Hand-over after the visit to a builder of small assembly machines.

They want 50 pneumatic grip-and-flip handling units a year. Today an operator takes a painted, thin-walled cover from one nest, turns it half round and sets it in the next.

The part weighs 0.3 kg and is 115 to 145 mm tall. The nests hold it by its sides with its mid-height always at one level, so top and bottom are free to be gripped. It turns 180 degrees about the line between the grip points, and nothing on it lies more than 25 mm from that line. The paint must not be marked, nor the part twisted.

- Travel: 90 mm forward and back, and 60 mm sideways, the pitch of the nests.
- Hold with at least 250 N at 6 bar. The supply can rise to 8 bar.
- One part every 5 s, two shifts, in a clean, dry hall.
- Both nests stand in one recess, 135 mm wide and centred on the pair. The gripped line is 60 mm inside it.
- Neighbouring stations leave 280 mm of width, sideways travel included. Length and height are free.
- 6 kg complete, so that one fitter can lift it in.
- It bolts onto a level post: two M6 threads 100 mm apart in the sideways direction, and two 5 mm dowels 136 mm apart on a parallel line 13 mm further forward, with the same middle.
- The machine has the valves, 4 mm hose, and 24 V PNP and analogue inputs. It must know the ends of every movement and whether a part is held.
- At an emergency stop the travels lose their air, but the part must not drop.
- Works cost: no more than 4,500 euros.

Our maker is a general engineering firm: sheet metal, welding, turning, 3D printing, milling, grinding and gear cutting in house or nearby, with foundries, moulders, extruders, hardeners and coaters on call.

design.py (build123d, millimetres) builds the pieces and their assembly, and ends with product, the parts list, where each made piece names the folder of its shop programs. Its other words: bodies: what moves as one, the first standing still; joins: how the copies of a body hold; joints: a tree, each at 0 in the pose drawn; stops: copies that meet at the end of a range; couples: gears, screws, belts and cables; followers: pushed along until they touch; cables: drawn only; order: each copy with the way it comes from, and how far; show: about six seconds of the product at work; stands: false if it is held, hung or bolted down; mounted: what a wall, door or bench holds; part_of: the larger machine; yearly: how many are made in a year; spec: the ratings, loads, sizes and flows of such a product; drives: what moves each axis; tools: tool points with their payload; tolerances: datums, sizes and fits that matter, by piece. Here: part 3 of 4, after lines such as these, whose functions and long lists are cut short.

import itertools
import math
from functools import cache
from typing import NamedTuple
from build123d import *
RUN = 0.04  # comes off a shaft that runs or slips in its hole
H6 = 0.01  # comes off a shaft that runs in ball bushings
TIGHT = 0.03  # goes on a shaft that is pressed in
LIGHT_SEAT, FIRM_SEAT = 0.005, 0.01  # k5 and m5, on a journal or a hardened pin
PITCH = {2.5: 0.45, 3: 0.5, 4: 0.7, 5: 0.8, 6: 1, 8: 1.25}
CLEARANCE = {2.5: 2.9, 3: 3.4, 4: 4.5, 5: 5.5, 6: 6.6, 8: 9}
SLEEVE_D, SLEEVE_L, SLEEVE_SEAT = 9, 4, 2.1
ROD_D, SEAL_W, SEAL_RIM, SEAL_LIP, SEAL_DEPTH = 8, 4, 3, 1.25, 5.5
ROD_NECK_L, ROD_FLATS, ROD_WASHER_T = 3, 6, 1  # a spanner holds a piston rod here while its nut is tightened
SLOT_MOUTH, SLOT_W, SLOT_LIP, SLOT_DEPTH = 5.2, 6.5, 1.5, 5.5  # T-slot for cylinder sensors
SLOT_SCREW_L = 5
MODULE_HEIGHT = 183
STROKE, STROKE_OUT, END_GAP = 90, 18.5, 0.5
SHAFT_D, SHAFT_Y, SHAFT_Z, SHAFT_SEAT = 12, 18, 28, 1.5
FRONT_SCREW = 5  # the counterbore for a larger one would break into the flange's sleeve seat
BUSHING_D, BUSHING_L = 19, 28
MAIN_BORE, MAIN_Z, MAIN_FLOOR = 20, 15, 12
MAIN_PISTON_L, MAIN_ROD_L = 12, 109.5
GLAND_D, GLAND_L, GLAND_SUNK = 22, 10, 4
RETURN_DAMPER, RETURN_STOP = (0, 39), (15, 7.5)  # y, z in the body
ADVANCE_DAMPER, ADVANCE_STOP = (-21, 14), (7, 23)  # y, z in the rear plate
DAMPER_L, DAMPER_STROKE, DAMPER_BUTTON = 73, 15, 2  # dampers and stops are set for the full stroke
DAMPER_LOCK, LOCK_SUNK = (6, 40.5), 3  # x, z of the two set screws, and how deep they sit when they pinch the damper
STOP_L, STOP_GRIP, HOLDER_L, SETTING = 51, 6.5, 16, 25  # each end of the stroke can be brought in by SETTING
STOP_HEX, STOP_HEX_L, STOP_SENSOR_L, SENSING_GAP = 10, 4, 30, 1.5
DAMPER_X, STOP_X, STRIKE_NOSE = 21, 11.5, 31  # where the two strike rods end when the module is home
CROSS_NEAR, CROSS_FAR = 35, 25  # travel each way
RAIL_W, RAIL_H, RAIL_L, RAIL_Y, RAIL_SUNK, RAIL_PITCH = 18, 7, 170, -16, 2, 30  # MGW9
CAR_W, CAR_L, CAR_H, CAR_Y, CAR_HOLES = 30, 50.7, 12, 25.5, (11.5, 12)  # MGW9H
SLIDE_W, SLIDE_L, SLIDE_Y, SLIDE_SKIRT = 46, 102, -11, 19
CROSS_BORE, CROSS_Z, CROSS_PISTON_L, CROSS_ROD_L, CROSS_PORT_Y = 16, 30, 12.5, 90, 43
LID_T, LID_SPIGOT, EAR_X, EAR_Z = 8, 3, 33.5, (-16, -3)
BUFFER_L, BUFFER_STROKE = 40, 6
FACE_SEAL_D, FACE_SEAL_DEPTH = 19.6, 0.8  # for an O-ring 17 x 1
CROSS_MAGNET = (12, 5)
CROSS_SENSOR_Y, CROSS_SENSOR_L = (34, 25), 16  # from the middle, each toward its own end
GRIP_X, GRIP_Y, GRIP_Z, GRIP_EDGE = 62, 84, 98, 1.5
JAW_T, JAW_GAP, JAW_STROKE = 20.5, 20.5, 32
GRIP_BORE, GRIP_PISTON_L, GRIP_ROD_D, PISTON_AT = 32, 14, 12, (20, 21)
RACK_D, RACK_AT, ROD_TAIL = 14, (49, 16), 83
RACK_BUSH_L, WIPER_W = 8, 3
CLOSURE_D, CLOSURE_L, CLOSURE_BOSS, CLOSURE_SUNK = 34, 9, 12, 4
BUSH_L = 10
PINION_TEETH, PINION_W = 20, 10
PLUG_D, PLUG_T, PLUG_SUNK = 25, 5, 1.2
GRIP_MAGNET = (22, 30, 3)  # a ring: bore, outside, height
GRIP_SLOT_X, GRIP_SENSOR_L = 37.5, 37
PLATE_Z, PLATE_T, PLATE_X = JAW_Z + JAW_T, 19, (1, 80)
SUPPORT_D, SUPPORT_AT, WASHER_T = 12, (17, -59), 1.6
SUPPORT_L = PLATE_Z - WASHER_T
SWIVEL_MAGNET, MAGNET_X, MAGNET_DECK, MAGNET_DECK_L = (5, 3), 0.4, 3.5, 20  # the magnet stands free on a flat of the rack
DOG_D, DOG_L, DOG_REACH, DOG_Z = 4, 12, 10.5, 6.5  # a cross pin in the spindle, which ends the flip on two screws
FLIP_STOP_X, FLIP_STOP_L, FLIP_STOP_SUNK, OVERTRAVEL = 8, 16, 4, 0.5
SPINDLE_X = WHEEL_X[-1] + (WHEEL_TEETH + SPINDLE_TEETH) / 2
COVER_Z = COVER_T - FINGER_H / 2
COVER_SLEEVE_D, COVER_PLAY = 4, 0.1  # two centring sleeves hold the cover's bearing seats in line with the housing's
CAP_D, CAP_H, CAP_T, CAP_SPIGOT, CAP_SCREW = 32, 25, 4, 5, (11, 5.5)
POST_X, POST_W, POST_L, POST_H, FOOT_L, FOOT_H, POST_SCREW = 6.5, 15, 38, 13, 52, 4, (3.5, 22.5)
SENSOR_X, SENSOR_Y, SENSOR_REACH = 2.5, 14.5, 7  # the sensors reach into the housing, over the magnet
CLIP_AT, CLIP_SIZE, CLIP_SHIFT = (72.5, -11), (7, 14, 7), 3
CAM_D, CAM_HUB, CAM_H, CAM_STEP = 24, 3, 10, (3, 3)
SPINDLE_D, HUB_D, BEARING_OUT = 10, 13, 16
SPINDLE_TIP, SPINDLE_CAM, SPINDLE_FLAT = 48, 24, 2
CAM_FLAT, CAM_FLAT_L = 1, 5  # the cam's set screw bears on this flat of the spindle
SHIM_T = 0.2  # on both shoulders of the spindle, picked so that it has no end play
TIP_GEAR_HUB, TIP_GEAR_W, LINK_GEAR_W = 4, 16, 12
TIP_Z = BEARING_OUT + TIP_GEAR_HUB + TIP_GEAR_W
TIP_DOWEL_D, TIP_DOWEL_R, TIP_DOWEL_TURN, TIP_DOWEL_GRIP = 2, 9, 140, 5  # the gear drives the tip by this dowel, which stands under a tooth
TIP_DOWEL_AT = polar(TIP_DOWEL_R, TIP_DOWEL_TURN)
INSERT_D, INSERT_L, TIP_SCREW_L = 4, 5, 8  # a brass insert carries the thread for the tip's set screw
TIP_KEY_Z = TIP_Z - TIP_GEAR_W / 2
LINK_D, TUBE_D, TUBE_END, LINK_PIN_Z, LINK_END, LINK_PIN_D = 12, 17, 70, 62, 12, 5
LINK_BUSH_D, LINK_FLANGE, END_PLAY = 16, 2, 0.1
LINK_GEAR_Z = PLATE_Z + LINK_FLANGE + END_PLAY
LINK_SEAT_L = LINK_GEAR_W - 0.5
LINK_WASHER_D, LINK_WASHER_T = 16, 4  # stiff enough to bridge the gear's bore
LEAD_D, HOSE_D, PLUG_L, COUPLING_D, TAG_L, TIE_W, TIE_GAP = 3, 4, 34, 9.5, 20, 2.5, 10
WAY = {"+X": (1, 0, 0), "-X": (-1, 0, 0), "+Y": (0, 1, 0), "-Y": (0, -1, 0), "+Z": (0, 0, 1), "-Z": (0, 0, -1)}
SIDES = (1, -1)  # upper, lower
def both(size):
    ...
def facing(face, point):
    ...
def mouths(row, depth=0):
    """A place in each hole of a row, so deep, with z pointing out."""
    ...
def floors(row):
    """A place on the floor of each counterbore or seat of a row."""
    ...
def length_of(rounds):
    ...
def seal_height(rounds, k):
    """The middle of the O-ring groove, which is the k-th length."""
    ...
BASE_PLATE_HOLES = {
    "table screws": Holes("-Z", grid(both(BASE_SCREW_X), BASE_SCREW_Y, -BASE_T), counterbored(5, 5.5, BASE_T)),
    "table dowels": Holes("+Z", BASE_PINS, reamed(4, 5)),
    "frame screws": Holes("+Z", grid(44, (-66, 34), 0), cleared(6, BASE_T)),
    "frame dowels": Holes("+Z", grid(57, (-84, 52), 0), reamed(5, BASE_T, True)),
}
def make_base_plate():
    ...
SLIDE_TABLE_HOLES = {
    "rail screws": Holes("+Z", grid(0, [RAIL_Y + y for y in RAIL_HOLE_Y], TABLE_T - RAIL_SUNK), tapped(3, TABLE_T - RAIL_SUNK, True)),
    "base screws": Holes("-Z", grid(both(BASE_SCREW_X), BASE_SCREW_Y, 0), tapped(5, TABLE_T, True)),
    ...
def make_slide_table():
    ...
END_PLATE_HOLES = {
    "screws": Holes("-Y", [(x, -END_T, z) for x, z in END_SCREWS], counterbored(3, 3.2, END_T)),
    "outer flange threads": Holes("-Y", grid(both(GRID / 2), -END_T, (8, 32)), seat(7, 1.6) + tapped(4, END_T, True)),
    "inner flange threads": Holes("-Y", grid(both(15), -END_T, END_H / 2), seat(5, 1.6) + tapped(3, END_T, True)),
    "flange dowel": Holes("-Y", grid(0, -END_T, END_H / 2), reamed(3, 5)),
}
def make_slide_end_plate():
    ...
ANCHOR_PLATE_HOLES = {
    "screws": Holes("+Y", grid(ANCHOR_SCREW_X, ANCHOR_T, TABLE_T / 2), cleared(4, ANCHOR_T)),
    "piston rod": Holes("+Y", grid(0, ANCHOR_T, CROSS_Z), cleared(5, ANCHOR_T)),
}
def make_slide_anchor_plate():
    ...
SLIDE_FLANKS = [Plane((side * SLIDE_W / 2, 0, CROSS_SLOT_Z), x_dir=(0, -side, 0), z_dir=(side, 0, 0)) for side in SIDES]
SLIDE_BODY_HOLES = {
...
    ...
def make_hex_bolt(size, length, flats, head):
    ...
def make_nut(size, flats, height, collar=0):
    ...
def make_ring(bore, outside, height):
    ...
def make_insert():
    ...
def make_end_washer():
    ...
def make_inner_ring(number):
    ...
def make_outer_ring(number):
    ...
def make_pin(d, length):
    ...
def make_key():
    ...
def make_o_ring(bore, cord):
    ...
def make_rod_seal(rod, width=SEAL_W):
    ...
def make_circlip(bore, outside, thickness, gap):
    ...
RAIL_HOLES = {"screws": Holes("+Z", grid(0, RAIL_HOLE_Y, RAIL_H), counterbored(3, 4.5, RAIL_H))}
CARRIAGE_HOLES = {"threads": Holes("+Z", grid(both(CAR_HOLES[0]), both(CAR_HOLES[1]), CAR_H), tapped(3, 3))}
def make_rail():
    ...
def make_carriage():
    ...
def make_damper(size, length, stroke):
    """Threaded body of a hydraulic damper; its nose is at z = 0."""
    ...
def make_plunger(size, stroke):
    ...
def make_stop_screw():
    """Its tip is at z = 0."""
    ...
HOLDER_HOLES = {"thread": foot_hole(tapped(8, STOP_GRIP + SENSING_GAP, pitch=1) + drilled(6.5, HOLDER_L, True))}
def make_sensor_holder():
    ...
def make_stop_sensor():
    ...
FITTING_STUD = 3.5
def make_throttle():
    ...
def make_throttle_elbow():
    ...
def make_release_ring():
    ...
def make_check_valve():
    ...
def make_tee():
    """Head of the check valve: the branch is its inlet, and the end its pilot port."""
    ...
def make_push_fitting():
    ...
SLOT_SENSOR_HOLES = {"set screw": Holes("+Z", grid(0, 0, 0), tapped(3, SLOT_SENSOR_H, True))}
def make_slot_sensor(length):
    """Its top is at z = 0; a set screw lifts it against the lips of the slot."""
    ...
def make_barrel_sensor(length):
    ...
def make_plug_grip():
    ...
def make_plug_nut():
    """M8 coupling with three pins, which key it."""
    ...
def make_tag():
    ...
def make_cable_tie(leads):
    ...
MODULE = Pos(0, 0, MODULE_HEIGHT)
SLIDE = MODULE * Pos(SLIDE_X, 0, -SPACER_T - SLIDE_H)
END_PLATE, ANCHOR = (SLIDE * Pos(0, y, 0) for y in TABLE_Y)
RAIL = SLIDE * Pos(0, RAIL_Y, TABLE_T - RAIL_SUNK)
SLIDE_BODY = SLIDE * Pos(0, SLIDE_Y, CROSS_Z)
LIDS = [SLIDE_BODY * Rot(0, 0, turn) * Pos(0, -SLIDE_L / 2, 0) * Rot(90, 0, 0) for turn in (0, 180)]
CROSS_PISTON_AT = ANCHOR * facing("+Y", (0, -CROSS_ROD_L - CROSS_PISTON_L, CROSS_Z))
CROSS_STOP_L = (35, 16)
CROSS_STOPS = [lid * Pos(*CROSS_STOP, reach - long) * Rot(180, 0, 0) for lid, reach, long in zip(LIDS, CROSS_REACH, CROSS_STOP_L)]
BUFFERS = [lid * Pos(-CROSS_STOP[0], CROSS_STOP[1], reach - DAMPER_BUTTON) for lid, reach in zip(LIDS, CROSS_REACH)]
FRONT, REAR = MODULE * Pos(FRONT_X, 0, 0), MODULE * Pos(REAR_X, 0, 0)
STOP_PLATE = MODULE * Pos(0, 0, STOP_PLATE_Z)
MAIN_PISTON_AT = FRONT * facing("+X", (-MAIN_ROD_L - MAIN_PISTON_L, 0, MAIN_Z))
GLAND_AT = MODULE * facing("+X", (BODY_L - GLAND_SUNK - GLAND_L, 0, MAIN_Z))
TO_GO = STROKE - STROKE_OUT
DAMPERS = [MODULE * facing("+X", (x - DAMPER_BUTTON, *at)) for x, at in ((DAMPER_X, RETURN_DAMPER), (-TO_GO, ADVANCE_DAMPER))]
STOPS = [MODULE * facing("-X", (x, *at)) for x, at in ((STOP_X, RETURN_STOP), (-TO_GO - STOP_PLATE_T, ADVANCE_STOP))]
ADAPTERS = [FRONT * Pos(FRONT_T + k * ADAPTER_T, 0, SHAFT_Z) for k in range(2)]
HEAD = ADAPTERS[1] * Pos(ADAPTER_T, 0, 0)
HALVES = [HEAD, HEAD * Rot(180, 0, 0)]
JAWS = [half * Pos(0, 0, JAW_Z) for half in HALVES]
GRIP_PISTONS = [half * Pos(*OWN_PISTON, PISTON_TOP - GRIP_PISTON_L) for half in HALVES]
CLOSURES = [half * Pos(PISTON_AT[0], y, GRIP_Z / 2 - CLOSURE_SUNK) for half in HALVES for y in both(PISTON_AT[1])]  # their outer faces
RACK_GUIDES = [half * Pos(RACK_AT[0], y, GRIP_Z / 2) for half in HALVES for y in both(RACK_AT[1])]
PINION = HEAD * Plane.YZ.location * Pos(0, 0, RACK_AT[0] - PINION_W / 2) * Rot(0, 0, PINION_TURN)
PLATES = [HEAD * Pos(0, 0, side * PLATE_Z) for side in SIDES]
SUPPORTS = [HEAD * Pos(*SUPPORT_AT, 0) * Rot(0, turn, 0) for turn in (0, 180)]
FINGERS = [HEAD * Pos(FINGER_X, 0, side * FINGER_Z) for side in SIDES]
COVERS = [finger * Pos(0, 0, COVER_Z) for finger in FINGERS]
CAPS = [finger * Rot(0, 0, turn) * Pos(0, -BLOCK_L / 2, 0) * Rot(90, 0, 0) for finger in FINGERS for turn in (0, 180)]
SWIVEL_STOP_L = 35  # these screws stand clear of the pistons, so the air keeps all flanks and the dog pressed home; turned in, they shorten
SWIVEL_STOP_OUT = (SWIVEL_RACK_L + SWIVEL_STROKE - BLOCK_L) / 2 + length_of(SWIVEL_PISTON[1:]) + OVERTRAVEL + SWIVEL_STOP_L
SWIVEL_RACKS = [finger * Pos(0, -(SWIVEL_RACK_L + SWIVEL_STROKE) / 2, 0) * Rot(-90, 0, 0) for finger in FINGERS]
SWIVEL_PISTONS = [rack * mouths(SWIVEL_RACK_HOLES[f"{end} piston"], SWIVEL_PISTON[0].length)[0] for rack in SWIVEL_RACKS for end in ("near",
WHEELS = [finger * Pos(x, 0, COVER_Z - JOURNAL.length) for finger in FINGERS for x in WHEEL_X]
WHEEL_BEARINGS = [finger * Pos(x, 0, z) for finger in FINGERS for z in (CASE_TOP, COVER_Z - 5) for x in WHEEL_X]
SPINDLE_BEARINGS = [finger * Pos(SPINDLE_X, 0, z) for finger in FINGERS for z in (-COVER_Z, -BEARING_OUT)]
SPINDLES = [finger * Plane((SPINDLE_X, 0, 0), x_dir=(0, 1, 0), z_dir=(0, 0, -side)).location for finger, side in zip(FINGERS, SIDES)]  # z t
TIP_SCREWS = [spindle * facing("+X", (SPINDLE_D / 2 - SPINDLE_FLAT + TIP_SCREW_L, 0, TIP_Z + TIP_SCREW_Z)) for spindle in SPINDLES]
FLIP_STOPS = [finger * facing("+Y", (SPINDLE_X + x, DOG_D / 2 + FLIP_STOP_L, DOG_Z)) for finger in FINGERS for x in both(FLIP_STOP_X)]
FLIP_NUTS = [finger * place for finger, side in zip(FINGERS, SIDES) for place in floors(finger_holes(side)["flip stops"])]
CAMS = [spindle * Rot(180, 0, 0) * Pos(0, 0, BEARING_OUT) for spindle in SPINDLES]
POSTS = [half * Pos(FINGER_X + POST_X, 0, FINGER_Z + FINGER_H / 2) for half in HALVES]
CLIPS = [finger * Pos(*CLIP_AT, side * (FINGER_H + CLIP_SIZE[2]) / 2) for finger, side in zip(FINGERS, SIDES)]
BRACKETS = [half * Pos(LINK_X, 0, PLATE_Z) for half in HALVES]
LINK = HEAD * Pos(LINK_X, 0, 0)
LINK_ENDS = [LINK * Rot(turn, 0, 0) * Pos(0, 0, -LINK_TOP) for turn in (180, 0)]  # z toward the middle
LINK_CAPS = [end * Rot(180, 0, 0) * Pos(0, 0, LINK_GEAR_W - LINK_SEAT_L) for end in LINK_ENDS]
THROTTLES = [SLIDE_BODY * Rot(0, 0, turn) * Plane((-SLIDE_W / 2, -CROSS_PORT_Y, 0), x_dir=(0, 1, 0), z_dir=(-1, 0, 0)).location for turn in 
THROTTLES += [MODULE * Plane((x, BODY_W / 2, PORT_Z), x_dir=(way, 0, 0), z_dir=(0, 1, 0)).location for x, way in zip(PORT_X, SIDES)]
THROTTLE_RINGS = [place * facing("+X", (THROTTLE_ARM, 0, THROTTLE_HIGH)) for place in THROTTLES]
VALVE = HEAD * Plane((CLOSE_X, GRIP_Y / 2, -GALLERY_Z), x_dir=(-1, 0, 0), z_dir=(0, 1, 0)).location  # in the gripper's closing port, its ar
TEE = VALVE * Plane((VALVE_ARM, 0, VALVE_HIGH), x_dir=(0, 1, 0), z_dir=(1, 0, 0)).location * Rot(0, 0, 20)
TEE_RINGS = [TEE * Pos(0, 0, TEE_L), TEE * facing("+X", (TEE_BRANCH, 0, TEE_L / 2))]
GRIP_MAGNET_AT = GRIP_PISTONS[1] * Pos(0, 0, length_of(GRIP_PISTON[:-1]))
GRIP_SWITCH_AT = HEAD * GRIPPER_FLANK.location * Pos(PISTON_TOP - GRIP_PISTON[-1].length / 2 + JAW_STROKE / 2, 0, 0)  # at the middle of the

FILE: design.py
CROSS_SENSORS = [SLIDE_BODY * flank.location * Pos(y, 0, 0) for flank, y in zip(SLIDE_FLANKS, CROSS_SENSOR_Y)]
SENSORS = [post * mouth for post in POSTS for mouth in mouths(SENSOR_BRACKET_HOLES["sensors"])]


# ================================================================ leads
class Lead(NamedTuple):
    """A sensor lead: the bodies that its sensor and its loose end move with, its colour, its points with their directions, and its tags."""

    root: str
    body: str
    finish: str
    points: list
    tags: list


def heading(place, way=(0, 0, 1)):
    """Position and direction of an axis of a place."""
    return place.position, (place * Pos(*way)).position - place.position


def lead(body, finish, start, *route, trails=None):
    """From a sensor through points in the module's frame; "tag" after a point's direction puts a marker sleeve there."""
    points, tags = [start], []
    for at, way, *tag in route:
        at, way = (MODULE * Pos(*at)).position, Vector(way).normalized()
        points.append((at, way))
        if tag:
            points.append((at + way * TAG_L, way))
            tags.append(Plane(at, z_dir=way).location)
    return Lead(body, trails or body, finish, points, tags)


def bundled(side):
    """The way of one of the lower leads through their cable ties."""
    return [heading(BUNDLE * Pos(side * (LEAD_D / 2 + 0.1), 0, z)) for z in (0, TIE_GAP + TIE_W)]


ON_FLOOR = COUPLING_D / 2 - MODULE_HEIGHT
BUNDLE = Plane((357, -87, ON_FLOOR), x_dir=(1, 2, 0), z_dir=(2, -1, 0)).location
SWITCH_END = heading(GRIP_SWITCH_AT * Pos(LEAD_D - GRIP_SENSOR_L / 2, 0, 0))
SENSOR_ENDS = [heading(place * Pos(0, 0, 2)) for place in SENSORS] + [heading(place * Pos(LEAD_D - CROSS_SENSOR_L / 2, 0, 0)) for place in CROSS_SENSORS]
COIL = [((20, -48, -35), (-8, -3, 0)), ((8, -64, -39), (1, -9, -4))]
TIES = [MODULE * BUNDLE * Pos(0, 0, z) for z in (0, TIE_GAP)]
COIL_TIES = [MODULE * Plane(spot, x_dir=Vector(way).cross(Vector(way).cross(Vector(0, 0, 1))), z_dir=way).location for spot, way in COIL]
PALE, BLACK = "#e6e2d2 plastic", "black rubber"
LEADS = [
    lead("carriage", PALE, SENSOR_ENDS[4], ((125, -44, -30), (10, -5, 2), "tag"), ((183, -88, -30), (6, -6, -3)), ((208, -110, -50), (4, -5, -5)),
         ((227, -147, -86), (0, -5, -4), "tag"), ((223, -175, -104), (-5, -9, 1))),
    lead("carriage", PALE, SENSOR_ENDS[5], ((52, 2, -33), (-2, -9, -2)), ((40, -32, -38), (-6, -7, 0)), *COIL,
         ((20, -73, -45), (1, 0, 0)), ((30, -59, -41), (-3, 9, 0)), ((22, -30, -30), (2, 9, 3)), ((30, -8, -25), (3, 9, 0))),
    lead("head", BLACK, SWITCH_END, ((249, 55, 52), (5, 0, 8)), ((272, 48, 68), (9, -3, 0)), ((298, 38, 62), (8, -5, -3)), ((320, 12, 50), (4, -8, -4)),
         ((329, -19, 38), (4, -7, -5)), ((341, -34, 10), (1, -2, -9)), ((337, -36, -46), (-1, 0, -9)), ((332, -37, -85), (-2, -1, -9), "tag"),
         ((326, -40, -110), (-3, -1, -9))),
    lead("upper jaw", BLACK, SENSOR_ENDS[0], ((279, -15, 198), (9, -1, -3), "tag"), ((316, -24, 172), (5, -4, -8)), ((325, -40, 125), (0, -1, -9)),
         ((318, -53, 70), (-2, -2, -9)), ((299, -66, 19), (-2, 0, -9), "tag"), ((294.3, -66, -3), (-1.5, 0, -9))),
    lead("upper jaw", BLACK, SENSOR_ENDS[1], ((276, 9, 198), (8, -5, -2), "tag"), ((316, -19, 173), (5, -5, -8)), ((327, -36, 125), (0, -2, -9)),
         ((321, -44, 69), (-2, -2, -9)), ((303, -55, 32), (-4, -1, -9)), ((286, -59, -14), (-3, 0, -9), "tag"), ((278, -59, -38), (-2, 0, -9))),
    lead("lower jaw", BLACK, SENSOR_ENDS[3], ((271, -25, -146), (4, -9, -2)), ((292, -51, -162), (6, -6, -4)), ((326, -72, -173), (8, -4, -2)), *bundled(-1),
         ((418, -122, ON_FLOOR), (6, -1, 0), "tag"), ((440, -125.7, ON_FLOOR), (6, -1, 0)), trails="head"),
    lead("lower jaw", BLACK, SENSOR_ENDS[2], ((273, 4, -147), (5, -8, -2)), ((301, -38, -162), (5, -7, -3)), ((327, -66, -173), (7, -6, -2)), *bundled(1),
         ((383, -96, ON_FLOOR), (9, -2, 0), "tag"), ((405, -101, ON_FLOOR), (9, -2, 0)), trails="head"),
]
PLUGS = [Plane(line.points[-1][0], z_dir=line.points[-1][1]).location for line in LEADS]


def lift(places, z):
    return [place * Pos(0, 0, z) for place in places]


def at(frames, places):
    """Each of the places in each of the frames."""
    return [frame * place for frame in (frames if isinstance(frames, list) else [frames]) for place in places]


def copies(piece, places):
    return [place * piece for place in places]


def on_plates(row, spots):
    return [plate * place for plate, side in zip(PLATES, SIDES) for place in spots(jaw_plate_holes(side)[row])]


if __name__ == "__main__":
    dowel, rod_washer, sleeve = make_pin(4, 10), make_ring(5.3, 10, ROD_WASHER_T), make_ring(6.4, SLEEVE_D, SLEEVE_L)
    fine_nut, face_seal = make_nut(8, 13, 4), make_o_ring(17, 1)
    galleries = [place for name in ("cross drillings", "direct port", "upper galleries", "lower galleries") for place in mouths(GRIPPER_HOUSING_HOLES[name])]
    rod_ends = at(ANCHOR, mouths(ANCHOR_PLATE_HOLES["piston rod"])) + at(FRONT, floors(FRONT_PLATE_HOLES["piston rod"]))
    damper_locks = [place for flank in ("near", "far") for place in mouths(MODULE_BODY_HOLES[f"{flank} damper lock"], LOCK_SUNK)]
    finger_ports = [finger * place for finger, side in zip(FINGERS, SIDES) for place in mouths(finger_holes(side)["air ports"])]
    assembly = Compound(children=[
        SLIDE * make_base_plate(),  # Base plate-1
        *copies(make_cap_screw(5, 14), at(SLIDE, floors(BASE_PLATE_HOLES["table screws"]))),  # Base screw
        *copies(dowel, at(SLIDE, floors(BASE_PLATE_HOLES["table dowels"]))),  # Base dowel
        SLIDE * make_slide_table(),  # Slide table-1
        END_PLATE * make_slide_end_plate(),  # Slide end plate-1
        *copies(make_cap_screw(3, 12), at(END_PLATE, floors(END_PLATE_HOLES["screws"]))),  # End plate screw
        ANCHOR * make_slide_anchor_plate(),  # Slide anchor plate-1
        *copies(make_cap_screw(4, 16), at(ANCHOR, mouths(ANCHOR_PLATE_HOLES["screws"]))),  # Anchor screw
        RAIL * make_rail(),  # Rail-1
        *copies(make_cap_screw(3, 8), at(RAIL, floors(RAIL_HOLES["screws"]))),  # Rail screw
        *copies(make_carriage(), [RAIL * Pos(0, SLIDE_Y - RAIL_Y + y, 0) for y in both(CAR_Y)]),  # Rail carriage
        SLIDE_BODY * make_slide_body(),  # Slide body-1
        *copies(make_cap_screw(3, 20), at(SLIDE_BODY, floors(SLIDE_BODY_HOLES["carriage screws"]))),  # Carriage screw
        LIDS[0] * make_slide_front_cover(),  # Slide front cover-1
        LIDS[1] * make_slide_rear_cover(),  # Slide rear cover-1
        *copies(face_seal, lift(LIDS, -FACE_SEAL_DEPTH / 2)),  # Slide cover seal
        *copies(make_cap_screw(3, 10), at(LIDS, floors(FRONT_LID_HOLES["screws"]))),  # Slide cover screw
        CROSS_PISTON_AT * make_cross_piston(),  # Cross piston-1
        CROSS_PISTON_AT * Pos(0, 0, seal_height(CROSS_PISTON, 1)) * make_o_ring(12, 2),  # Cross piston seal-1
        CROSS_PISTON_AT * make_pin(*CROSS_MAGNET),  # Cross magnet-1
        CROSS_PISTON_AT * Pos(0, 0, CROSS_PISTON_L - CROSS_ROD[0].length) * make_cross_piston_rod(),  # Cross piston rod-1
        *copies(make_rod_seal(ROD_D), [LIDS[1] * Pos(0, 0, LID_T - SEAL_DEPTH), GLAND_AT * Pos(0, 0, GLAND_L - SEAL_DEPTH)]),  # Rod seal
        *copies(rod_washer, rod_ends),  # Rod washer
        *copies(rod_washer, [ANCHOR * facing("-Y", (0, 0, CROSS_Z)), FRONT * facing("-X", (0, 0, MAIN_Z))]),  # Shoulder washer
        *copies(make_nut(5, 8, 4.7, 1.5), lift(rod_ends, 1)),  # Rod nut
        CROSS_STOPS[0] * make_set_screw(8, CROSS_STOP_L[0]),  # Near cross stop-1
        CROSS_STOPS[1] * make_set_screw(8, CROSS_STOP_L[1]),  # Far cross stop-1
        *copies(fine_nut, at(LIDS, mouths(FRONT_LID_HOLES["stop screw"]))),  # Cross stop nut
        *copies(make_damper(8, BUFFER_L, BUFFER_STROKE), BUFFERS),  # Cross damper
        *copies(make_plunger(8, BUFFER_STROKE), BUFFERS),  # Cross plunger
        *copies(fine_nut, at(LIDS, mouths(FRONT_LID_HOLES["damper"]))),  # Cross damper nut
        MODULE * make_intermediate_plate(),  # Intermediate plate-1
        *copies(make_cap_screw(5, 16), at(MODULE, floors(INTERMEDIATE_PLATE_HOLES["slide screws"]))),  # Intermediate screw
        *copies(dowel, at(SLIDE_BODY, floors(SLIDE_BODY_HOLES["plate dowels"]))),  # Slide dowel
        *copies(make_cap_screw(6, 18), at(MODULE, floors(INTERMEDIATE_PLATE_HOLES["module screws"]))),  # Module screw
        *copies(sleeve, at(MODULE, floors(INTERMEDIATE_PLATE_HOLES["sleeve seats"])) + at(FRONT, floors(FRONT_PLATE_HOLES["flange M6"]))),  # Centring sleeve
        MODULE * make_module_body(),  # Module body-1
        *copies(make_ring(SHAFT_D - H6 + RUN, BUSHING_D + TIGHT, BUSHING_L), at(MODULE, floors(MODULE_BODY_HOLES["front bushings"]) + floors(MODULE_BODY_HOLES["rear bushings"]))),  # Ball bushing
        *copies(make_guide_shaft(), at(REAR, floors(REAR_PLATE_HOLES["shaft seats"]))),  # Guide shaft
        FRONT * make_front_plate(),  # Front plate-1
        *copies(make_cap_screw(FRONT_SCREW, 25), at(FRONT, floors(FRONT_PLATE_HOLES["shaft screws"]))),  # Front shaft screw
        REAR * make_rear_plate(),  # Rear plate-1
        *copies(make_sunk_screw(6, 20), at(REAR, mouths(REAR_PLATE_HOLES["shaft screws"]))),  # Rear shaft screw
        MAIN_PISTON_AT * make_main_piston(),  # Main piston-1
        MAIN_PISTON_AT * Pos(0, 0, MAIN_PISTON_L / 2) * make_o_ring(16, 2),  # Main piston seal-1
        MAIN_PISTON_AT * make_main_piston_rod(),  # Main piston rod-1
        GLAND_AT * make_cylinder_cover(),  # Cylinder cover-1
        GLAND_AT * Pos(0, 0, 3) * make_o_ring(19, 1.5),  # Cylinder cover seal-1
        GLAND_AT * Pos(0, 0, GLAND_L) * make_circlip(18, GLAND_D + 1, 1, 5),  # Cover circlip-1
        MODULE * facing("+X", (DAMPER_X + STROKE_OUT, *RETURN_DAMPER)) * make_damper_rod(),  # Damper rod-1
        MODULE * facing("+X", (STOP_X + STROKE_OUT, *RETURN_STOP)) * make_stop_rod(),  # Stop rod-1
        STOP_PLATE * make_stop_plate(),  # Stop plate-1
        *copies(make_sunk_screw(3, 10), at(STOP_PLATE, mouths(STOP_PLATE_HOLES["screws"]))),  # Stop plate screw
        *copies(make_damper(14, DAMPER_L, DAMPER_STROKE), DAMPERS),  # Main damper

        *copies(make_plunger(14, DAMPER_STROKE), DAMPERS),  # Main plunger
        REAR * Plane((0, *ADVANCE_DAMPER), x_dir=(0, 0, 1), z_dir=(-1, 0, 0)).location * make_nut(14, 17, 3),  # Main damper nut-1
        *copies(make_set_screw(4, 20), at(MODULE, damper_locks)),  # Damper set screw
        *copies(make_stop_screw(), STOPS),  # Stop screw
        *copies(fine_nut, at(MODULE, mouths(MODULE_BODY_HOLES["stop screw"])) + at(REAR, mouths(REAR_PLATE_HOLES["stop screw"]))),  # Stop nut
        *copies(make_sensor_holder(), lift(STOPS, STOP_L - STOP_GRIP)),  # Sensor holder
        STOPS[0] * Pos(0, 0, STOP_L + SENSING_GAP) * make_stop_sensor(),  # Home sensor-1
        STOPS[1] * Pos(0, 0, STOP_L + SENSING_GAP) * make_stop_sensor(),  # Advance sensor-1
        *copies(make_throttle(), THROTTLES),  # Throttle
        *copies(make_throttle_elbow(), THROTTLES),  # Throttle elbow
        *copies(make_release_ring(), THROTTLE_RINGS),  # Throttle ring
        VALVE * make_check_valve(),  # Check valve-1
        TEE * make_tee(),  # Tee-1
        *copies(make_release_ring(), TEE_RINGS),  # Tee ring
        ADAPTERS[0] * make_module_adapter(),  # Module adapter-1
        *copies(make_cap_screw(6, 16), at(ADAPTERS[0], mouths(MODULE_ADAPTER_HOLES["flange M6"]))),  # Flange screw
        *copies(make_cap_screw(5, 14), at(ADAPTERS[0], mouths(MODULE_ADAPTER_HOLES["flange M5"]))),  # Small flange screw
        *copies(make_cap_screw(6, 20), at(ADAPTERS[0], floors(MODULE_ADAPTER_HOLES["screws"]))),  # Adapter screw
        *copies(dowel, at(ADAPTERS[0], floors(MODULE_ADAPTER_HOLES["dowels"]))),  # Adapter dowel
        ADAPTERS[1] * make_gripper_adapter(),  # Gripper adapter-1
        *copies(make_cap_screw(5, 16), at(ADAPTERS[1], floors(GRIPPER_ADAPTER_HOLES["screws"]))),  # Gripper screw
        *copies(dowel, at(HEAD, floors(GRIPPER_HOUSING_HOLES["dowels"]))),  # Gripper dowel
        HEAD * make_gripper_housing(),  # Gripper housing-1
        *copies(make_set_screw(5, 5), at(HEAD, galleries)),  # Gallery plug
        HEAD * mouths(GRIPPER_HOUSING_HOLES["air ports"])[0] * make_push_fitting(),  # Gripper fitting-1
        *copies(make_grip_piston(), GRIP_PISTONS),  # Grip piston
        *copies(make_o_ring(28, 2), lift(GRIP_PISTONS, seal_height(GRIP_PISTON, 1))),  # Grip piston seal
        GRIP_MAGNET_AT * make_ring(*GRIP_MAGNET),  # Grip magnet-1
        *copies(make_grip_rod(), lift(GRIP_PISTONS, -TAIL_L)),  # Grip rod
        *copies(make_circlip(PISTON_GROOVE.d, 15.7, PISTON_CLIP_T, 1.5), lift(GRIP_PISTONS, -PISTON_CLIP_T)),  # Piston circlip
        *copies(make_closure(), lift(CLOSURES, -length_of(CLOSURE))),  # Closure
        *copies(make_o_ring(31, 1.5), lift(CLOSURES, 4 - CLOSURE_L)),  # Closure seal
        *copies(make_ring(GRIP_ROD_D, GRIP_ROD_D + 2 + TIGHT, BUSH_L), lift(CLOSURES, -SEAL_DEPTH - BUSH_L)),  # Closure bush
        *copies(make_rod_seal(GRIP_ROD_D), lift(CLOSURES, -SEAL_DEPTH)),  # Grip rod seal
        *copies(make_circlip(29, CLOSURE_D + 1.7, 1.5, 8), CLOSURES),  # Closure circlip
        *copies(make_ring(RACK_D, RACK_D + 2 + TIGHT, RACK_BUSH_L), lift(RACK_GUIDES, -WIPER_W - RACK_BUSH_L)),  # Rack bush
        *copies(make_rod_seal(RACK_D, WIPER_W), lift(RACK_GUIDES, -WIPER_W)),  # Rack wiper
        *copies(make_rack_rod(), at(HALVES, [Pos(*OWN_RACK, -ROD_TAIL) * Rot(0, 0, -90)])),  # Rack rod
        PINION * make_jaw_pinion(),  # Jaw pinion-1
        PINION * Pos(0, 0, 0.5) * make_ring(6 + RUN, 10 + TIGHT, 9),  # Needle bearing-1
        PINION * Pos(0, 0, PINION_W - 18) * make_pin(6 + FIRM_SEAT, 18),  # Pinion pin-1
        HEAD * facing("+X", (GRIP_X - PLUG_SUNK - length_of(PINION_COVER), 0, 0)) * make_pinion_cover(),  # Pinion cover-1
        *copies(make_jaw(), JAWS),  # Jaw
        *copies(make_cap_screw(6, 25), at(JAWS, mouths(JAW_HOLES["piston rod screw"]))),  # Jaw screw
        *copies(make_cap_screw(8, 25), at(JAWS, mouths(JAW_HOLES["rack screw"]))),  # Rack screw
        *copies(dowel, on_plates("jaw dowels", floors)),  # Jaw dowel
        PLATES[0] * make_upper_jaw_plate(),  # Upper jaw plate-1
        PLATES[1] * make_lower_jaw_plate(),  # Lower jaw plate-1
        *copies(make_cap_screw(6, 20), on_plates("screws", floors)),  # Jaw plate screw
        SUPPORTS[0] * make_upper_support_rod(),  # Upper support rod-1
        SUPPORTS[1] * Rot(0, 0, -50) * make_lower_support_rod(),  # Lower support rod-1
        *copies(make_ring(8.4, 16, WASHER_T), at(SUPPORTS, [Pos(0, 0, SUPPORT_L), Pos(0, 0, PLATE_Z + PLATE_T)])),  # Support washer
        *copies(make_hex_bolt(8, 35, 13, 5.3), lift(SUPPORTS, PLATE_Z + PLATE_T + WASHER_T)),  # Support bolt
        FINGERS[0] * make_upper_finger_housing(),  # Upper finger housing-1
        FINGERS[1] * make_lower_finger_housing(),  # Lower finger housing-1
        *copies(make_cap_screw(5, 20), on_plates("finger screws", floors)),  # Finger screw
        *copies(dowel, on_plates("finger dowels", floors)),  # Finger dowel
        *copies(make_gear_cover(), COVERS),  # Gear cover
        *copies(make_ring(CLEARANCE[2.5], COVER_SLEEVE_D, SLEEVE_L), at(COVERS, floors(GEAR_COVER_HOLES["sleeve seats"]))),  # Cover sleeve
        *copies(make_cap_screw(2.5, 12), at(COVERS, floors(GEAR_COVER_HOLES["screws"]))),  # Gear cover screw
        *copies(make_end_cap(), CAPS),  # End cap
        *copies(face_seal, lift(CAPS, -FACE_SEAL_DEPTH / 2)),  # End cap seal
        *copies(make_cap_screw(2.5, 8), at(CAPS, floors(END_CAP_HOLES["screws"]))),  # End cap screw
        *copies(make_set_screw(8, SWIVEL_STOP_L), lift(CAPS, SWIVEL_STOP_OUT)),  # Swivel stop
        *copies(make_ring(8, 16, WASHER_T), lift(CAPS, CAP_T)),  # Sealing washer
        *copies(make_nut(8, 13, 6.8), lift(CAPS, CAP_T + WASHER_T)),  # Swivel stop nut
        *copies(make_push_fitting(), finger_ports),  # Finger fitting
        *copies(make_swivel_rack(), SWIVEL_RACKS),  # Swivel rack
        *copies(make_swivel_piston(), SWIVEL_PISTONS),  # Swivel piston
        *copies(make_o_ring(12, 2), lift(SWIVEL_PISTONS, seal_height(SWIVEL_PISTON, 2))),  # Swivel piston seal
        *copies(make_pin(*SWIVEL_MAGNET), [rack * floors(SWIVEL_RACK_HOLES[f"{half} magnet"])[0] for rack, half in zip(SWIVEL_RACKS, ("upper", "lower"))]),  # Swivel magnet
        *copies(make_train_wheel(), WHEELS),  # Train wheel
        *copies(make_inner_ring("685"), WHEEL_BEARINGS),  # Wheel bearing inner
        *copies(make_outer_ring("685"), WHEEL_BEARINGS),  # Wheel bearing outer
        *copies(make_spindle(), lift(SPINDLES, -SPINDLE_CAM)),  # Spindle
        *copies(make_inner_ring("7900"), SPINDLE_BEARINGS),  # Spindle bearing inner
        *copies(make_outer_ring("7900"), SPINDLE_BEARINGS),  # Spindle bearing outer
        *copies(make_ring(SPINDLE_D + 0.1, HUB_D, SHIM_T), at(FINGERS, [Pos(SPINDLE_X, 0, z) for z in (-COVER_Z - SHIM_T, COVER_Z)])),  # Spindle shim
        *copies(make_pin(DOG_D + FIRM_SEAT, DOG_L), at(FINGERS, [facing("+X", (SPINDLE_X - DOG_REACH, 0, DOG_Z))])),  # Flip dog
        *copies(make_set_screw(3, FLIP_STOP_L), FLIP_STOPS),  # Flip stop
        *copies(make_nut(3, 5.5, 1.5), FLIP_NUTS),  # Flip stop nut
        *copies(make_key(), lift(SPINDLES, TIP_KEY_Z)),  # Spindle key
        *copies(make_tip_gear(), lift(SPINDLES, BEARING_OUT)),  # Tip gear
        *copies(make_pin(TIP_DOWEL_D, 12), at(SPINDLES, [Pos(*TIP_DOWEL_AT, TIP_Z - TIP_DOWEL_GRIP)])),  # Tip dowel
        SPINDLES[0] * Pos(0, 0, TIP_Z) * make_round_tip(),  # Round tip-1
        SPINDLES[1] * Pos(0, 0, TIP_Z) * make_block_tip(),  # Block tip-1
        *copies(make_insert(), TIP_SCREWS),  # Tip insert
        *copies(make_set_screw(3, TIP_SCREW_L), TIP_SCREWS),  # Tip set screw
        *copies(make_switch_cam(), CAMS),  # Switch cam
        *copies(make_set_screw(3, 6), at(CAMS, mouths(SWITCH_CAM_HOLES["set screw"], (CAM_D - SPINDLE_D) / 2 + CAM_FLAT - 6))),  # Cam set screw
        *copies(make_switch_holder(), CLIPS),  # Switch holder
        *copies(make_button_screw(2.5, 10), [clip * facing(outward(side), (0, 0, side * CLIP_SIZE[2] / 2)) for clip, side in zip(CLIPS, SIDES)]),  # Holder screw
        *copies(make_cap_screw(2.5, 6), at(CLIPS, mouths(SWITCH_HOLDER_HOLES["switch screw"]))),  # Holder side screw
        *copies(make_sensor_bracket(), POSTS),  # Sensor bracket
        *copies(make_cap_screw(3, 10), at(POSTS, mouths(SENSOR_BRACKET_HOLES["screws"]))),  # Sensor bracket screw
        *copies(make_cap_screw(3, 6), at(POSTS, mouths(SENSOR_BRACKET_HOLES["horn screw"]))),  # Horn screw
        *copies(make_barrel_sensor(POST_H + SENSOR_REACH), SENSORS),  # Swivel sensor
        *copies(make_link_bracket(), BRACKETS),  # Link bracket
        *copies(make_cap_screw(4, 12), at(BRACKETS, floors(LINK_BRACKET_HOLES["screws"]))),  # Link bracket screw
        *copies(dowel, on_plates("bracket dowels", floors)),  # Bracket dowel
        *copies(make_link_bush(), at(BRACKETS, [facing("-Z", (0, 0, LINK_FLANGE))])),  # Link bush
        LINK_ENDS[0] * make_link_tube(),  # Link tube-1
        LINK_ENDS[1] * make_link_shaft(),  # Link shaft-1
        LINK_ENDS[1] * Pos(0, 0, length_of(LINK_JOURNAL)) * make_circlip(CLIP_GROOVE.d, 18.5, 1.1, 7.6),  # Link clip-1
        LINK * facing("+X", (-8, 0, -LINK_PIN_Z)) * make_pin(LINK_PIN_D + FIRM_SEAT, 16),  # Link pin-1
        *copies(make_key(), lift(LINK_ENDS, LINK_SEAT_L / 2)),  # Link key
        *copies(make_link_gear(), [LINK * Pos(0, 0, z) for z in (LINK_GEAR_Z, -LINK_GEAR_Z - LINK_GEAR_W)]),  # Link gear
        *copies(make_end_washer(), LINK_CAPS),  # Link washer
        *copies(make_sunk_screw(4, 12), lift(LINK_CAPS, LINK_WASHER_T)),  # Link screw
        *copies(make_slot_sensor(CROSS_SENSOR_L), CROSS_SENSORS),  # Cross sensor
        GRIP_SWITCH_AT * make_slot_sensor(GRIP_SENSOR_L),  # Magnetic switch-1
        *copies(make_set_screw(3, SLOT_SCREW_L), lift([GRIP_SWITCH_AT, *CROSS_SENSORS], SLOT_SCREW_L - SLOT_DEPTH)),  # Switch screw
        *copies(make_plug_grip(), PLUGS),  # Plug
        *copies(make_plug_nut(), lift(PLUGS, PLUG_L - 11)),  # Plug coupling
        *copies(make_tag(), [place for line in LEADS for place in line.tags]),  # Tag
        *copies(make_cable_tie(2), TIES),  # Cable tie
        *copies(make_cable_tie(1), COIL_TIES),  # Coil tie
    ])


# ================================================================ product
ALU, C45, CRMO, SHAFT_STEEL, CASE_STEEL = "aluminium 6061-T6", "steel C45", "alloy steel 42CrMo4", "hardened shaft steel", "case-hardening steel 16MnCr5"
HARD_ALU, STAINLESS, BEARING_STEEL, ACETAL = "aluminium 7075-T6", "stainless steel 303", "bearing steel 100Cr6", "acetal (POM)"
RED, DARK, JET, OLIVE, BARE = "#b5262a anodised aluminium", "#3a3a3c anodised aluminium", "#18181a anodised aluminium", "#8a8460 anodised aluminium", "aluminium"
BROWNED, GREY, NICKEL, BLUE = "#4a423a blackened steel", "#77706a anodised aluminium", "nickel", "#3f7fd0 plastic"


def threads(holes=None, rounds=None):
    """The threads of a piece, from its table of holes and its turned lengths."""
    found = []
    for row in (holes or {}).values():
        for before, step in zip([None] + row.steps, row.steps):
            if step.kind == "tap":
                ends = [[tuple(Vector(p) - Vector(WAY[row.face]) * depth) for depth in (before.depth if before else 0, step.depth)] for p in row.at]
                found += [{"male": False, "d": step.d, "pitch": step.pitch, "from": a, "to": b} for a, b in ends]
    for end, z, way in ((rounds[0], 0, 1), (rounds[-1], length_of(rounds), -1)) if rounds else ():
        if end.thread:
            found += male(end.d, PITCH[end.d], z, z + way * end.thread)
    return found


def male(d, pitch, z0, z1):
    return [{"male": True, "d": d, "pitch": pitch, "from": [0, 0, z0], "to": [0, 0, z1]}]


MADE = {  # material, finish, holes, turned lengths
    "Base plate": (ALU, "#3c382c anodised aluminium"),
    "Slide table": (ALU, RED, SLIDE_TABLE_HOLES),
    "Slide end plate": (ALU, RED, END_PLATE_HOLES),
    "Slide anchor plate": (ALU, RED),
    "Slide body": (ALU, JET, SLIDE_BODY_HOLES),
    "Slide front cover": (ALU, JET, FRONT_LID_HOLES),
    "Slide rear cover": (ALU, JET, REAR_LID_HOLES),
    "Cross piston": (HARD_ALU, BARE),
    "Cross piston rod": (STAINLESS, "stainless steel", None, CROSS_ROD),
    "Intermediate plate": (ALU, BARE),
    "Module body": (ALU, RED, MODULE_BODY_HOLES),
    "Front plate": (ALU, DARK, FRONT_PLATE_HOLES),
    "Rear plate": (ALU, DARK, REAR_PLATE_HOLES),
    "Guide shaft": (BEARING_STEEL, "steel", GUIDE_SHAFT_HOLES),
    "Main piston": (HARD_ALU, BARE),
    "Main piston rod": (STAINLESS, "stainless steel", None, MAIN_ROD),
    "Cylinder cover": (ALU, BARE),
    "Damper rod": (STAINLESS, "stainless steel", None, DAMPER_ROD),
    "Stop rod": (STAINLESS, "stainless steel", None, STOP_ROD),
    "Stop plate": (C45, "blackened steel"),
    "Module adapter": (ALU, BARE),
    "Gripper adapter": (ALU, BARE, GRIPPER_ADAPTER_HOLES),
    "Gripper housing": (ALU, OLIVE, GRIPPER_HOUSING_HOLES),
    "Jaw": (HARD_ALU, OLIVE, JAW_HOLES),
    "Rack rod": (CRMO, "steel", RACK_ROD_HOLES),
    "Grip rod": (SHAFT_STEEL, "steel", GRIP_ROD_HOLES),
    "Grip piston": (ALU, BARE),
    "Closure": (ALU, DARK),
    "Jaw pinion": (CASE_STEEL, "steel"),
    "Pinion cover": (ALU, DARK),
    "Upper jaw plate": (ALU, BARE, jaw_plate_holes(1)),
    "Lower jaw plate": (ALU, BARE, jaw_plate_holes(-1)),
    "Upper support rod": (ALU, GREY, UPPER_SUPPORT_HOLES),
    "Lower support rod": (ALU, GREY, LOWER_SUPPORT_HOLES),
    "Upper finger housing": (ALU, OLIVE, finger_holes(1)),
    "Lower finger housing": (ALU, OLIVE, finger_holes(-1)),
    "Gear cover": (ALU, OLIVE, GEAR_COVER_HOLES),
    "End cap": (ALU, JET, END_CAP_HOLES),
    "Swivel rack": (CRMO, "steel"),
    "Swivel piston": (ACETAL, "white plastic"),
    "Train wheel": (CASE_STEEL, "steel"),
    "Spindle": (CASE_STEEL, "steel"),
    "Tip gear": (CASE_STEEL, BROWNED),
    "Link gear": (CASE_STEEL, BROWNED),
    "Round tip": (ACETAL, "white plastic"),
    "Block tip": (ACETAL, "white plastic"),
    "Switch cam": (ALU, JET, SWITCH_CAM_HOLES),
    "Switch holder": (ALU, OLIVE, SWITCH_HOLDER_HOLES),
    "Sensor bracket": (ALU, BARE, SENSOR_BRACKET_HOLES),
    "Link bracket": (ALU, JET),
    "Link bush": (ACETAL, "black plastic"),
    "Link tube": (HARD_ALU, GREY, LINK_TUBE_HOLES),
    "Link shaft": (C45, BROWNED, LINK_SHAFT_HOLES),
}
SCREWS = ("ISO4762", "ISO10642", "ISO4026")
STANDARD = {
    "ISO4762 M2.5x6": ["Holder side screw"],
    "ISO4762 M2.5x8": ["End cap screw"],
    "ISO4762 M2.5x12": ["Gear cover screw"],
    "ISO4762 M3x6": ["Horn screw"],
    "ISO4762 M3x8": ["Rail screw"],
    "ISO4762 M3x10": ["Slide cover screw", "Sensor bracket screw"],
    "ISO4762 M3x12": ["End plate screw"],
    "ISO4762 M3x20": ["Carriage screw"],
    "ISO4762 M4x12": ["Link bracket screw"],
    "ISO4762 M4x16": ["Anchor screw"],
    "ISO4762 M5x14": ["Base screw", "Small flange screw"],
    "ISO4762 M5x16": ["Intermediate screw", "Gripper screw"],
    "ISO4762 M5x20": ["Finger screw"],
    "ISO4762 M5x25": ["Front shaft screw"],
    "ISO4762 M6x16": ["Flange screw"],
    "ISO4762 M6x18": ["Module screw"],
    "ISO4762 M6x20": ["Adapter screw", "Jaw plate screw"],
    "ISO4762 M6x25": ["Jaw screw"],
    "ISO4762 M8x25": ["Rack screw"],
    "ISO10642 M3x10": ["Stop plate screw"],
    "ISO10642 M4x12": ["Link screw"],
    "ISO10642 M6x20": ["Rear shaft screw"],
    "ISO7380 M2.5x10": ["Holder screw"],
    "ISO4017 M8x35": ["Support bolt"],
    "ISO4026 M3x5": ["Switch screw"],
    "ISO4026 M3x6": ["Cam set screw"],
    "ISO4026 M3x8": ["Tip set screw"],
    "ISO4026 M3x16": ["Flip stop"],
    "ISO4026 M4x20": ["Damper set screw"],
    "ISO4026 M5x5": ["Gallery plug"],
    "ISO4026 M8x16": ["Far cross stop"],
    "ISO4026 M8x35": ["Near cross stop", "Swivel stop"],
    "ISO4032 M8": ["Swivel stop nut"],
    "ISO4035 M3": ["Flip stop nut"],
    "ISO4035 M8": ["Cross stop nut"],
    "ISO4035 M8x1": ["Cross damper nut", "Stop nut"],
    "ISO7040 M5": ["Rod nut"],
    "ISO7089 M5": ["Rod washer", "Shoulder washer"],
    "ISO7089 M8": ["Support washer"],
    "DIN6799 9": ["Link clip"],
    "ISO2338 4x10": ["Base dowel", "Slide dowel", "Adapter dowel", "Gripper dowel", "Jaw dowel", "Finger dowel", "Bracket dowel"],
    "ISO2338 2x12": ["Tip dowel"],
    "INSERT M3x5": ["Tip insert"],
    "MAGNET 5x3": ["Swivel magnet"],
    "MAGNET 12x5": ["Cross magnet"],
    "ORING 12x2": ["Cross piston seal", "Swivel piston seal"],
    "ORING 17x1": ["Slide cover seal", "End cap seal"],
    "ORING 16x2": ["Main piston seal"],
    "ORING 19x1.5": ["Cylinder cover seal"],
    "ORING 28x2": ["Grip piston seal"],
    "ORING 31x1.5": ["Closure seal"],
    "BEARING 685": ["Wheel bearing inner", "Wheel bearing outer"],
}


def unit(name, material, finish, grams, **more):
    return {"bought": name, "material": material, "finish": finish, "grams": grams, **more}


def slot_sensor(name, grams):
    return unit(name, "PA6", "black plastic", grams, threads=threads(SLOT_SENSOR_HOLES))


STUD = male(5, PITCH[5], 0, -FITTING_STUD)
MAIN_DAMPER, CROSS_DAMPER = "hydraulic shock absorber SD M14x1, stroke 15", "hydraulic shock absorber M8x1, stroke 6"
THROTTLE, CHECK_VALVE = "one-way throttle M5 with push-in elbow 4 mm", "piloted check valve M5 with exhaust throttle, hand vent and push-in tee 4 mm"
M8_PLUG, STOP_SENSOR = "moulded sensor plug M8, 3 poles", "inductive sensor 6.5 mm in an M8x1 holder, 24 V PNP NO, with M8 plug"
SPINDLE_BEARING = "angular contact ball bearing 7900 A, 10x22x6, sealed"
UNITS = {
    "Rail": unit("profile rail MGW9 x 170", "steel", "steel", 155),
    "Rail carriage": unit("ball carriage MGW9H", "steel", "steel", 57, threads=threads(CARRIAGE_HOLES)),
    "Ball bushing": unit("linear ball bushing KH1228 with wipers", "steel", "steel", 18),
    "Needle bearing": unit("drawn cup needle bearing HK0609", "steel", "steel", 2.5),
    "Spindle bearing inner": unit(SPINDLE_BEARING, "steel", "steel", 3),
    "Spindle bearing outer": unit(SPINDLE_BEARING, "steel", "steel", 7),
    "Spindle shim": unit("shim ring 10x13x0.2", "steel", "steel", 0.1),
    "Flip dog": unit("hardened dowel pin ISO 8734 4x12", "steel", "steel", 1.2),
    "Grip magnet": unit("ring magnet NdFeB 30x22x3, poles on its faces", "NdFeB", NICKEL, 7.4),
    "Piston circlip": unit("external circlip DIN 471 12x1", "spring steel", "blackened steel", 0.5, flexible=True),
    "Pinion pin": unit("hardened dowel pin ISO 8734 6x18", "steel", "steel", 4),

    "Closure bush": unit("PTFE-lined plain bush 12x14x10", "bronze", "bronze", 3),
    "Rack bush": unit("PTFE-lined plain bush 14x16x8", "bronze", "bronze", 2.8),
    "Centring sleeve": unit("centring sleeve 9x4", "steel", "steel", 1),
    "Cover sleeve": unit("centring sleeve 4x4", "steel", "steel", 0.2),
    "Rod seal": unit("pneumatic rod seal and wiper 8x14x4", "rubber NBR", "black rubber", 0.5),
    "Grip rod seal": unit("pneumatic rod seal and wiper 12x18x4", "rubber NBR", "black rubber", 0.7),
    "Rack wiper": unit("rod wiper 14x20x3", "rubber NBR", "black rubber", 0.6),
    "Cover circlip": unit("internal circlip DIN 472 22x1", "spring steel", "blackened steel", 1, flexible=True),
    "Closure circlip": unit("internal circlip DIN 472 34x1.5", "spring steel", "blackened steel", 3.2, flexible=True),
    "Spindle key": unit("parallel key DIN 6885 A 3x3x8", "steel", "steel", 0.5),
    "Link key": unit("parallel key DIN 6885 A 3x3x8", "steel", "steel", 0.5),
    "Sealing washer": unit("thread seal washer M8, steel with an NBR lip", "steel", "zinc steel", 1.5),
    "Link pin": unit("hardened dowel pin ISO 8734 5x16", "steel", "steel", 2.4),
    "Link washer": unit("countersunk shaft-end washer M4, 16x4", "steel", "blackened steel", 5.4),
    "Main damper": unit(MAIN_DAMPER, "steel", "blackened steel", 62, threads=male(14, 1, 0, 10 - DAMPER_L)),
    "Main plunger": unit(MAIN_DAMPER, "steel", "chrome", 3),
    "Main damper nut": unit("thin lock nut M14x1", "steel", "steel", 3, threads=[{"male": False, "d": 14, "pitch": 1, "from": [0, 0, 0], "to": [0, 0, 3]}]),
    "Cross damper": unit(CROSS_DAMPER, "steel", NICKEL, 11, threads=male(8, 1, 0, 6 - BUFFER_L)),
    "Cross plunger": unit(CROSS_DAMPER, "steel", "chrome", 0.6),
    "Stop screw": unit("hardened stop screw AS 08/40, 51 over all, with sensing pin", "steel", "steel", 15,
                       threads=male(8, 1, 1, STOP_L - STOP_GRIP - STOP_HEX_L) + male(8, 1, STOP_L - STOP_GRIP, STOP_L)),
    "Sensor holder": unit(STOP_SENSOR, "steel", "#8c8874 steel", 6.5, threads=threads(HOLDER_HOLES)),
    "Home sensor": unit(STOP_SENSOR, "stainless steel", "stainless steel", 7),
    "Advance sensor": unit(STOP_SENSOR, "stainless steel", "stainless steel", 7),
    "Magnetic switch": slot_sensor("magnetic position sensor for a T-slot, 40 mm range, 24 V, analogue output", 3),
    "Swivel sensor": unit("magnetic sensor M5x0.5, 20 long, 24 V PNP NO", "stainless steel", "stainless steel", 2, threads=male(5, 0.5, 0, -POST_H - SENSOR_REACH)),
    "Cross sensor": slot_sensor("magnetic cylinder sensor for a T-slot, 24 V PNP NO", 1.5),
    "Gripper fitting": unit("push-in fitting M5, 4 mm", "brass", NICKEL, 3, threads=STUD),
    "Finger fitting": unit("push-in fitting M5, 4 mm", "brass", NICKEL, 3, threads=STUD),
    "Throttle": unit(THROTTLE, "brass", NICKEL, 7, threads=STUD),
    "Throttle elbow": unit(THROTTLE, "PBT-GF30", "black plastic", 1.5),
    "Throttle ring": unit(THROTTLE, ACETAL, BLUE, 0.3),
    "Check valve": unit(CHECK_VALVE, "aluminium", BARE, 16, threads=STUD),
    "Tee": unit(CHECK_VALVE, "PBT-GF30", "black plastic", 3),
    "Tee ring": unit(CHECK_VALVE, ACETAL, BLUE, 0.3),
    "Plug": unit(M8_PLUG, "PA6", "black plastic", 2),
    "Plug coupling": unit(M8_PLUG, "brass", NICKEL, 3),
    "Cable tie": unit("cable tie 2.5 mm", "PA6", "white plastic", 0.1),
    "Coil tie": unit("cable tie 2.5 mm", "PA6", "white plastic", 0.1),
    "Tag": unit("cable marker sleeve", "PVC", "white plastic", 0.4),
}


def each(piece, *numbers):
    return [f"{piece}-{n}" for n in numbers]


def batch(piece, count=1, k=0):
    """The k-th batch of so many copies of a piece."""
    return each(piece, *range(k * count + 1, (k + 1) * count + 1))


def listed(k=0, **counts):
    """The k-th batch of several pieces; an underscore stands for a space."""
    return [name for piece, count in counts.items() for name in batch(piece.replace("_", " "), count, k)]


def pairs(first, second, how):
    return [[a, b, how] for a, b in zip(first, itertools.cycle(second))]


def put(names, way=None, travel=40):
    step = {"put": [names] if isinstance(names, str) else names}
    return step | {"from": WAY.get(way, way), "travel": travel} if way else step


def group(name, steps, way, travel):
    return [{"group": name, "steps": steps}, put("@" + name, way, travel)]


def joint(name, kind, on, moves, place, way, span=None):
    return {"name": name, "type": kind, "on": on, "moves": moves, "at": tuple(place.position), "axis": WAY[way]} | ({"range": span} if span else {})


def couple(follows, drive, ratio, *between):
    return {"follows": follows, "drive": drive, "ratio": ratio, "between": between}


BODIES = {
    "frame": ["Base plate-1"],
    "carriage": listed(
        Slide_body=1, Rail_carriage=2, Carriage_screw=8, Slide_front_cover=1, Slide_rear_cover=1, Slide_cover_seal=2, Slide_cover_screw=8, Rod_seal=2,
        Near_cross_stop=1, Far_cross_stop=1, Cross_stop_nut=2, Cross_damper=2, Cross_damper_nut=2, Intermediate_plate=1, Intermediate_screw=4, Slide_dowel=2,
        Module_screw=4, Centring_sleeve=2, Module_body=1, Ball_bushing=4, Cylinder_cover=1, Cylinder_cover_seal=1, Cover_circlip=1, Stop_plate=1,
        Stop_plate_screw=2, Main_damper=1, Damper_set_screw=2, Stop_screw=1, Stop_nut=1, Sensor_holder=1, Home_sensor=1, Throttle=4,
        Throttle_elbow=4, Throttle_ring=4, Cross_sensor=2, Coil_tie=2) + each("Switch screw", 2, 3),
    "head": listed(
        Front_plate=1, Rear_plate=1, Guide_shaft=2, Front_shaft_screw=2, Rear_shaft_screw=2, Main_piston=1, Main_piston_seal=1, Main_piston_rod=1, Damper_rod=1,
        Main_damper_nut=1, Advance_sensor=1, Module_adapter=1, Flange_screw=2, Small_flange_screw=2, Adapter_screw=4, Adapter_dowel=2, Gripper_adapter=1,
        Gripper_screw=4, Gripper_dowel=2, Gripper_housing=1, Gallery_plug=7, Gripper_fitting=1, Check_valve=1, Tee=1, Tee_ring=2, Closure=4, Closure_seal=4, Closure_bush=4, Grip_rod_seal=4,
        Closure_circlip=4, Rack_bush=4, Rack_wiper=4, Pinion_pin=1, Pinion_cover=1, Stop_rod=1, Magnetic_switch=1, Switch_screw=1, Cable_tie=2)
    + listed(1, Shoulder_washer=1, Rod_washer=1, Rod_nut=1, Centring_sleeve=2, Main_damper=1, Stop_screw=1, Stop_nut=1, Sensor_holder=1),
    "jaw pinion": ["Jaw pinion-1", "Needle bearing-1"],
    "return plunger": ["Main plunger-1"],
    "advance plunger": ["Main plunger-2"],
    "near plunger": ["Cross plunger-1"],
    "far plunger": ["Cross plunger-2"],
}
JOINTS = [
    joint("cross", "slide", "frame", "carriage", SLIDE_BODY, "+Y", [-CROSS_NEAR, CROSS_FAR]),
    joint("stroke", "slide", "carriage", "head", GLAND_AT, "+X", [-STROKE_OUT, TO_GO]),
    joint("grip", "slide", "head", "upper jaw", GRIP_PISTONS[0], "+Z", [0, JAW_STROKE]),
    joint("lower grip", "slide", "head", "lower jaw", GRIP_PISTONS[1], "-Z", [0, JAW_STROKE]),
    joint("jaw pinion", "hinge", "head", "jaw pinion", PINION, "+X"),
    joint("return plunger", "slide", "carriage", "return plunger", DAMPERS[0], "-X", [0, DAMPER_STROKE + 0.5]),
    joint("advance plunger", "slide", "head", "advance plunger", DAMPERS[1], "-X", [0, DAMPER_STROKE + 0.5]),
    joint("near plunger", "slide", "carriage", "near plunger", BUFFERS[0], "+Y", [0, BUFFER_STROKE + 0.5]),
    joint("far plunger", "slide", "carriage", "far plunger", BUFFERS[1], "-Y", [0, BUFFER_STROKE + 0.5]),
]
PINION_FEED = math.radians(PINION_TEETH / 2)  # mm of rack a degree
COUPLES = [
    couple("jaw pinion", "grip", 1 / PINION_FEED, "Jaw pinion-1", "Rack rod-1"),
    couple("lower grip", "jaw pinion", PINION_FEED, "Rack rod-2", "Jaw pinion-1"),
]
# Set screws, studs and the screws in shafts and rods get medium threadlocker; the gallery plugs get anaerobic thread sealant.
JOINS = [  # the dowels are m6 in H7, a driving fit, and are shut in their blind holes
    *pairs(batch("Base dowel", 2), ["Base plate-1"], "press"),
    ["Cross piston rod-1", "Cross piston-1", "press"],
    *pairs(batch("Slide dowel", 2), ["Slide body-1"], "press"),
    *pairs(batch("Ball bushing", 4), ["Module body-1"], "press"),
    ["Main piston rod-1", "Main piston-1", "press"],
    *pairs(batch("Adapter dowel", 2), ["Module adapter-1"], "press"),
    *pairs(listed(Gripper_dowel=2, Rack_bush=4, Rack_wiper=4, Pinion_pin=1, Pinion_cover=1), ["Gripper housing-1"], "press"),
    *pairs(batch("Closure bush", 4), batch("Closure", 4), "press"),
    ["Needle bearing-1", "Jaw pinion-1", "press"],
    *pairs(listed(Cross_magnet=1, Grip_magnet=1, Swivel_magnet=2), ["Cross piston-1", "Grip piston-2", *batch("Swivel rack", 2)], "glue"),
    ["Link pin-1", "Link tube-1", "press"],
]
FINGER_ORDER = []
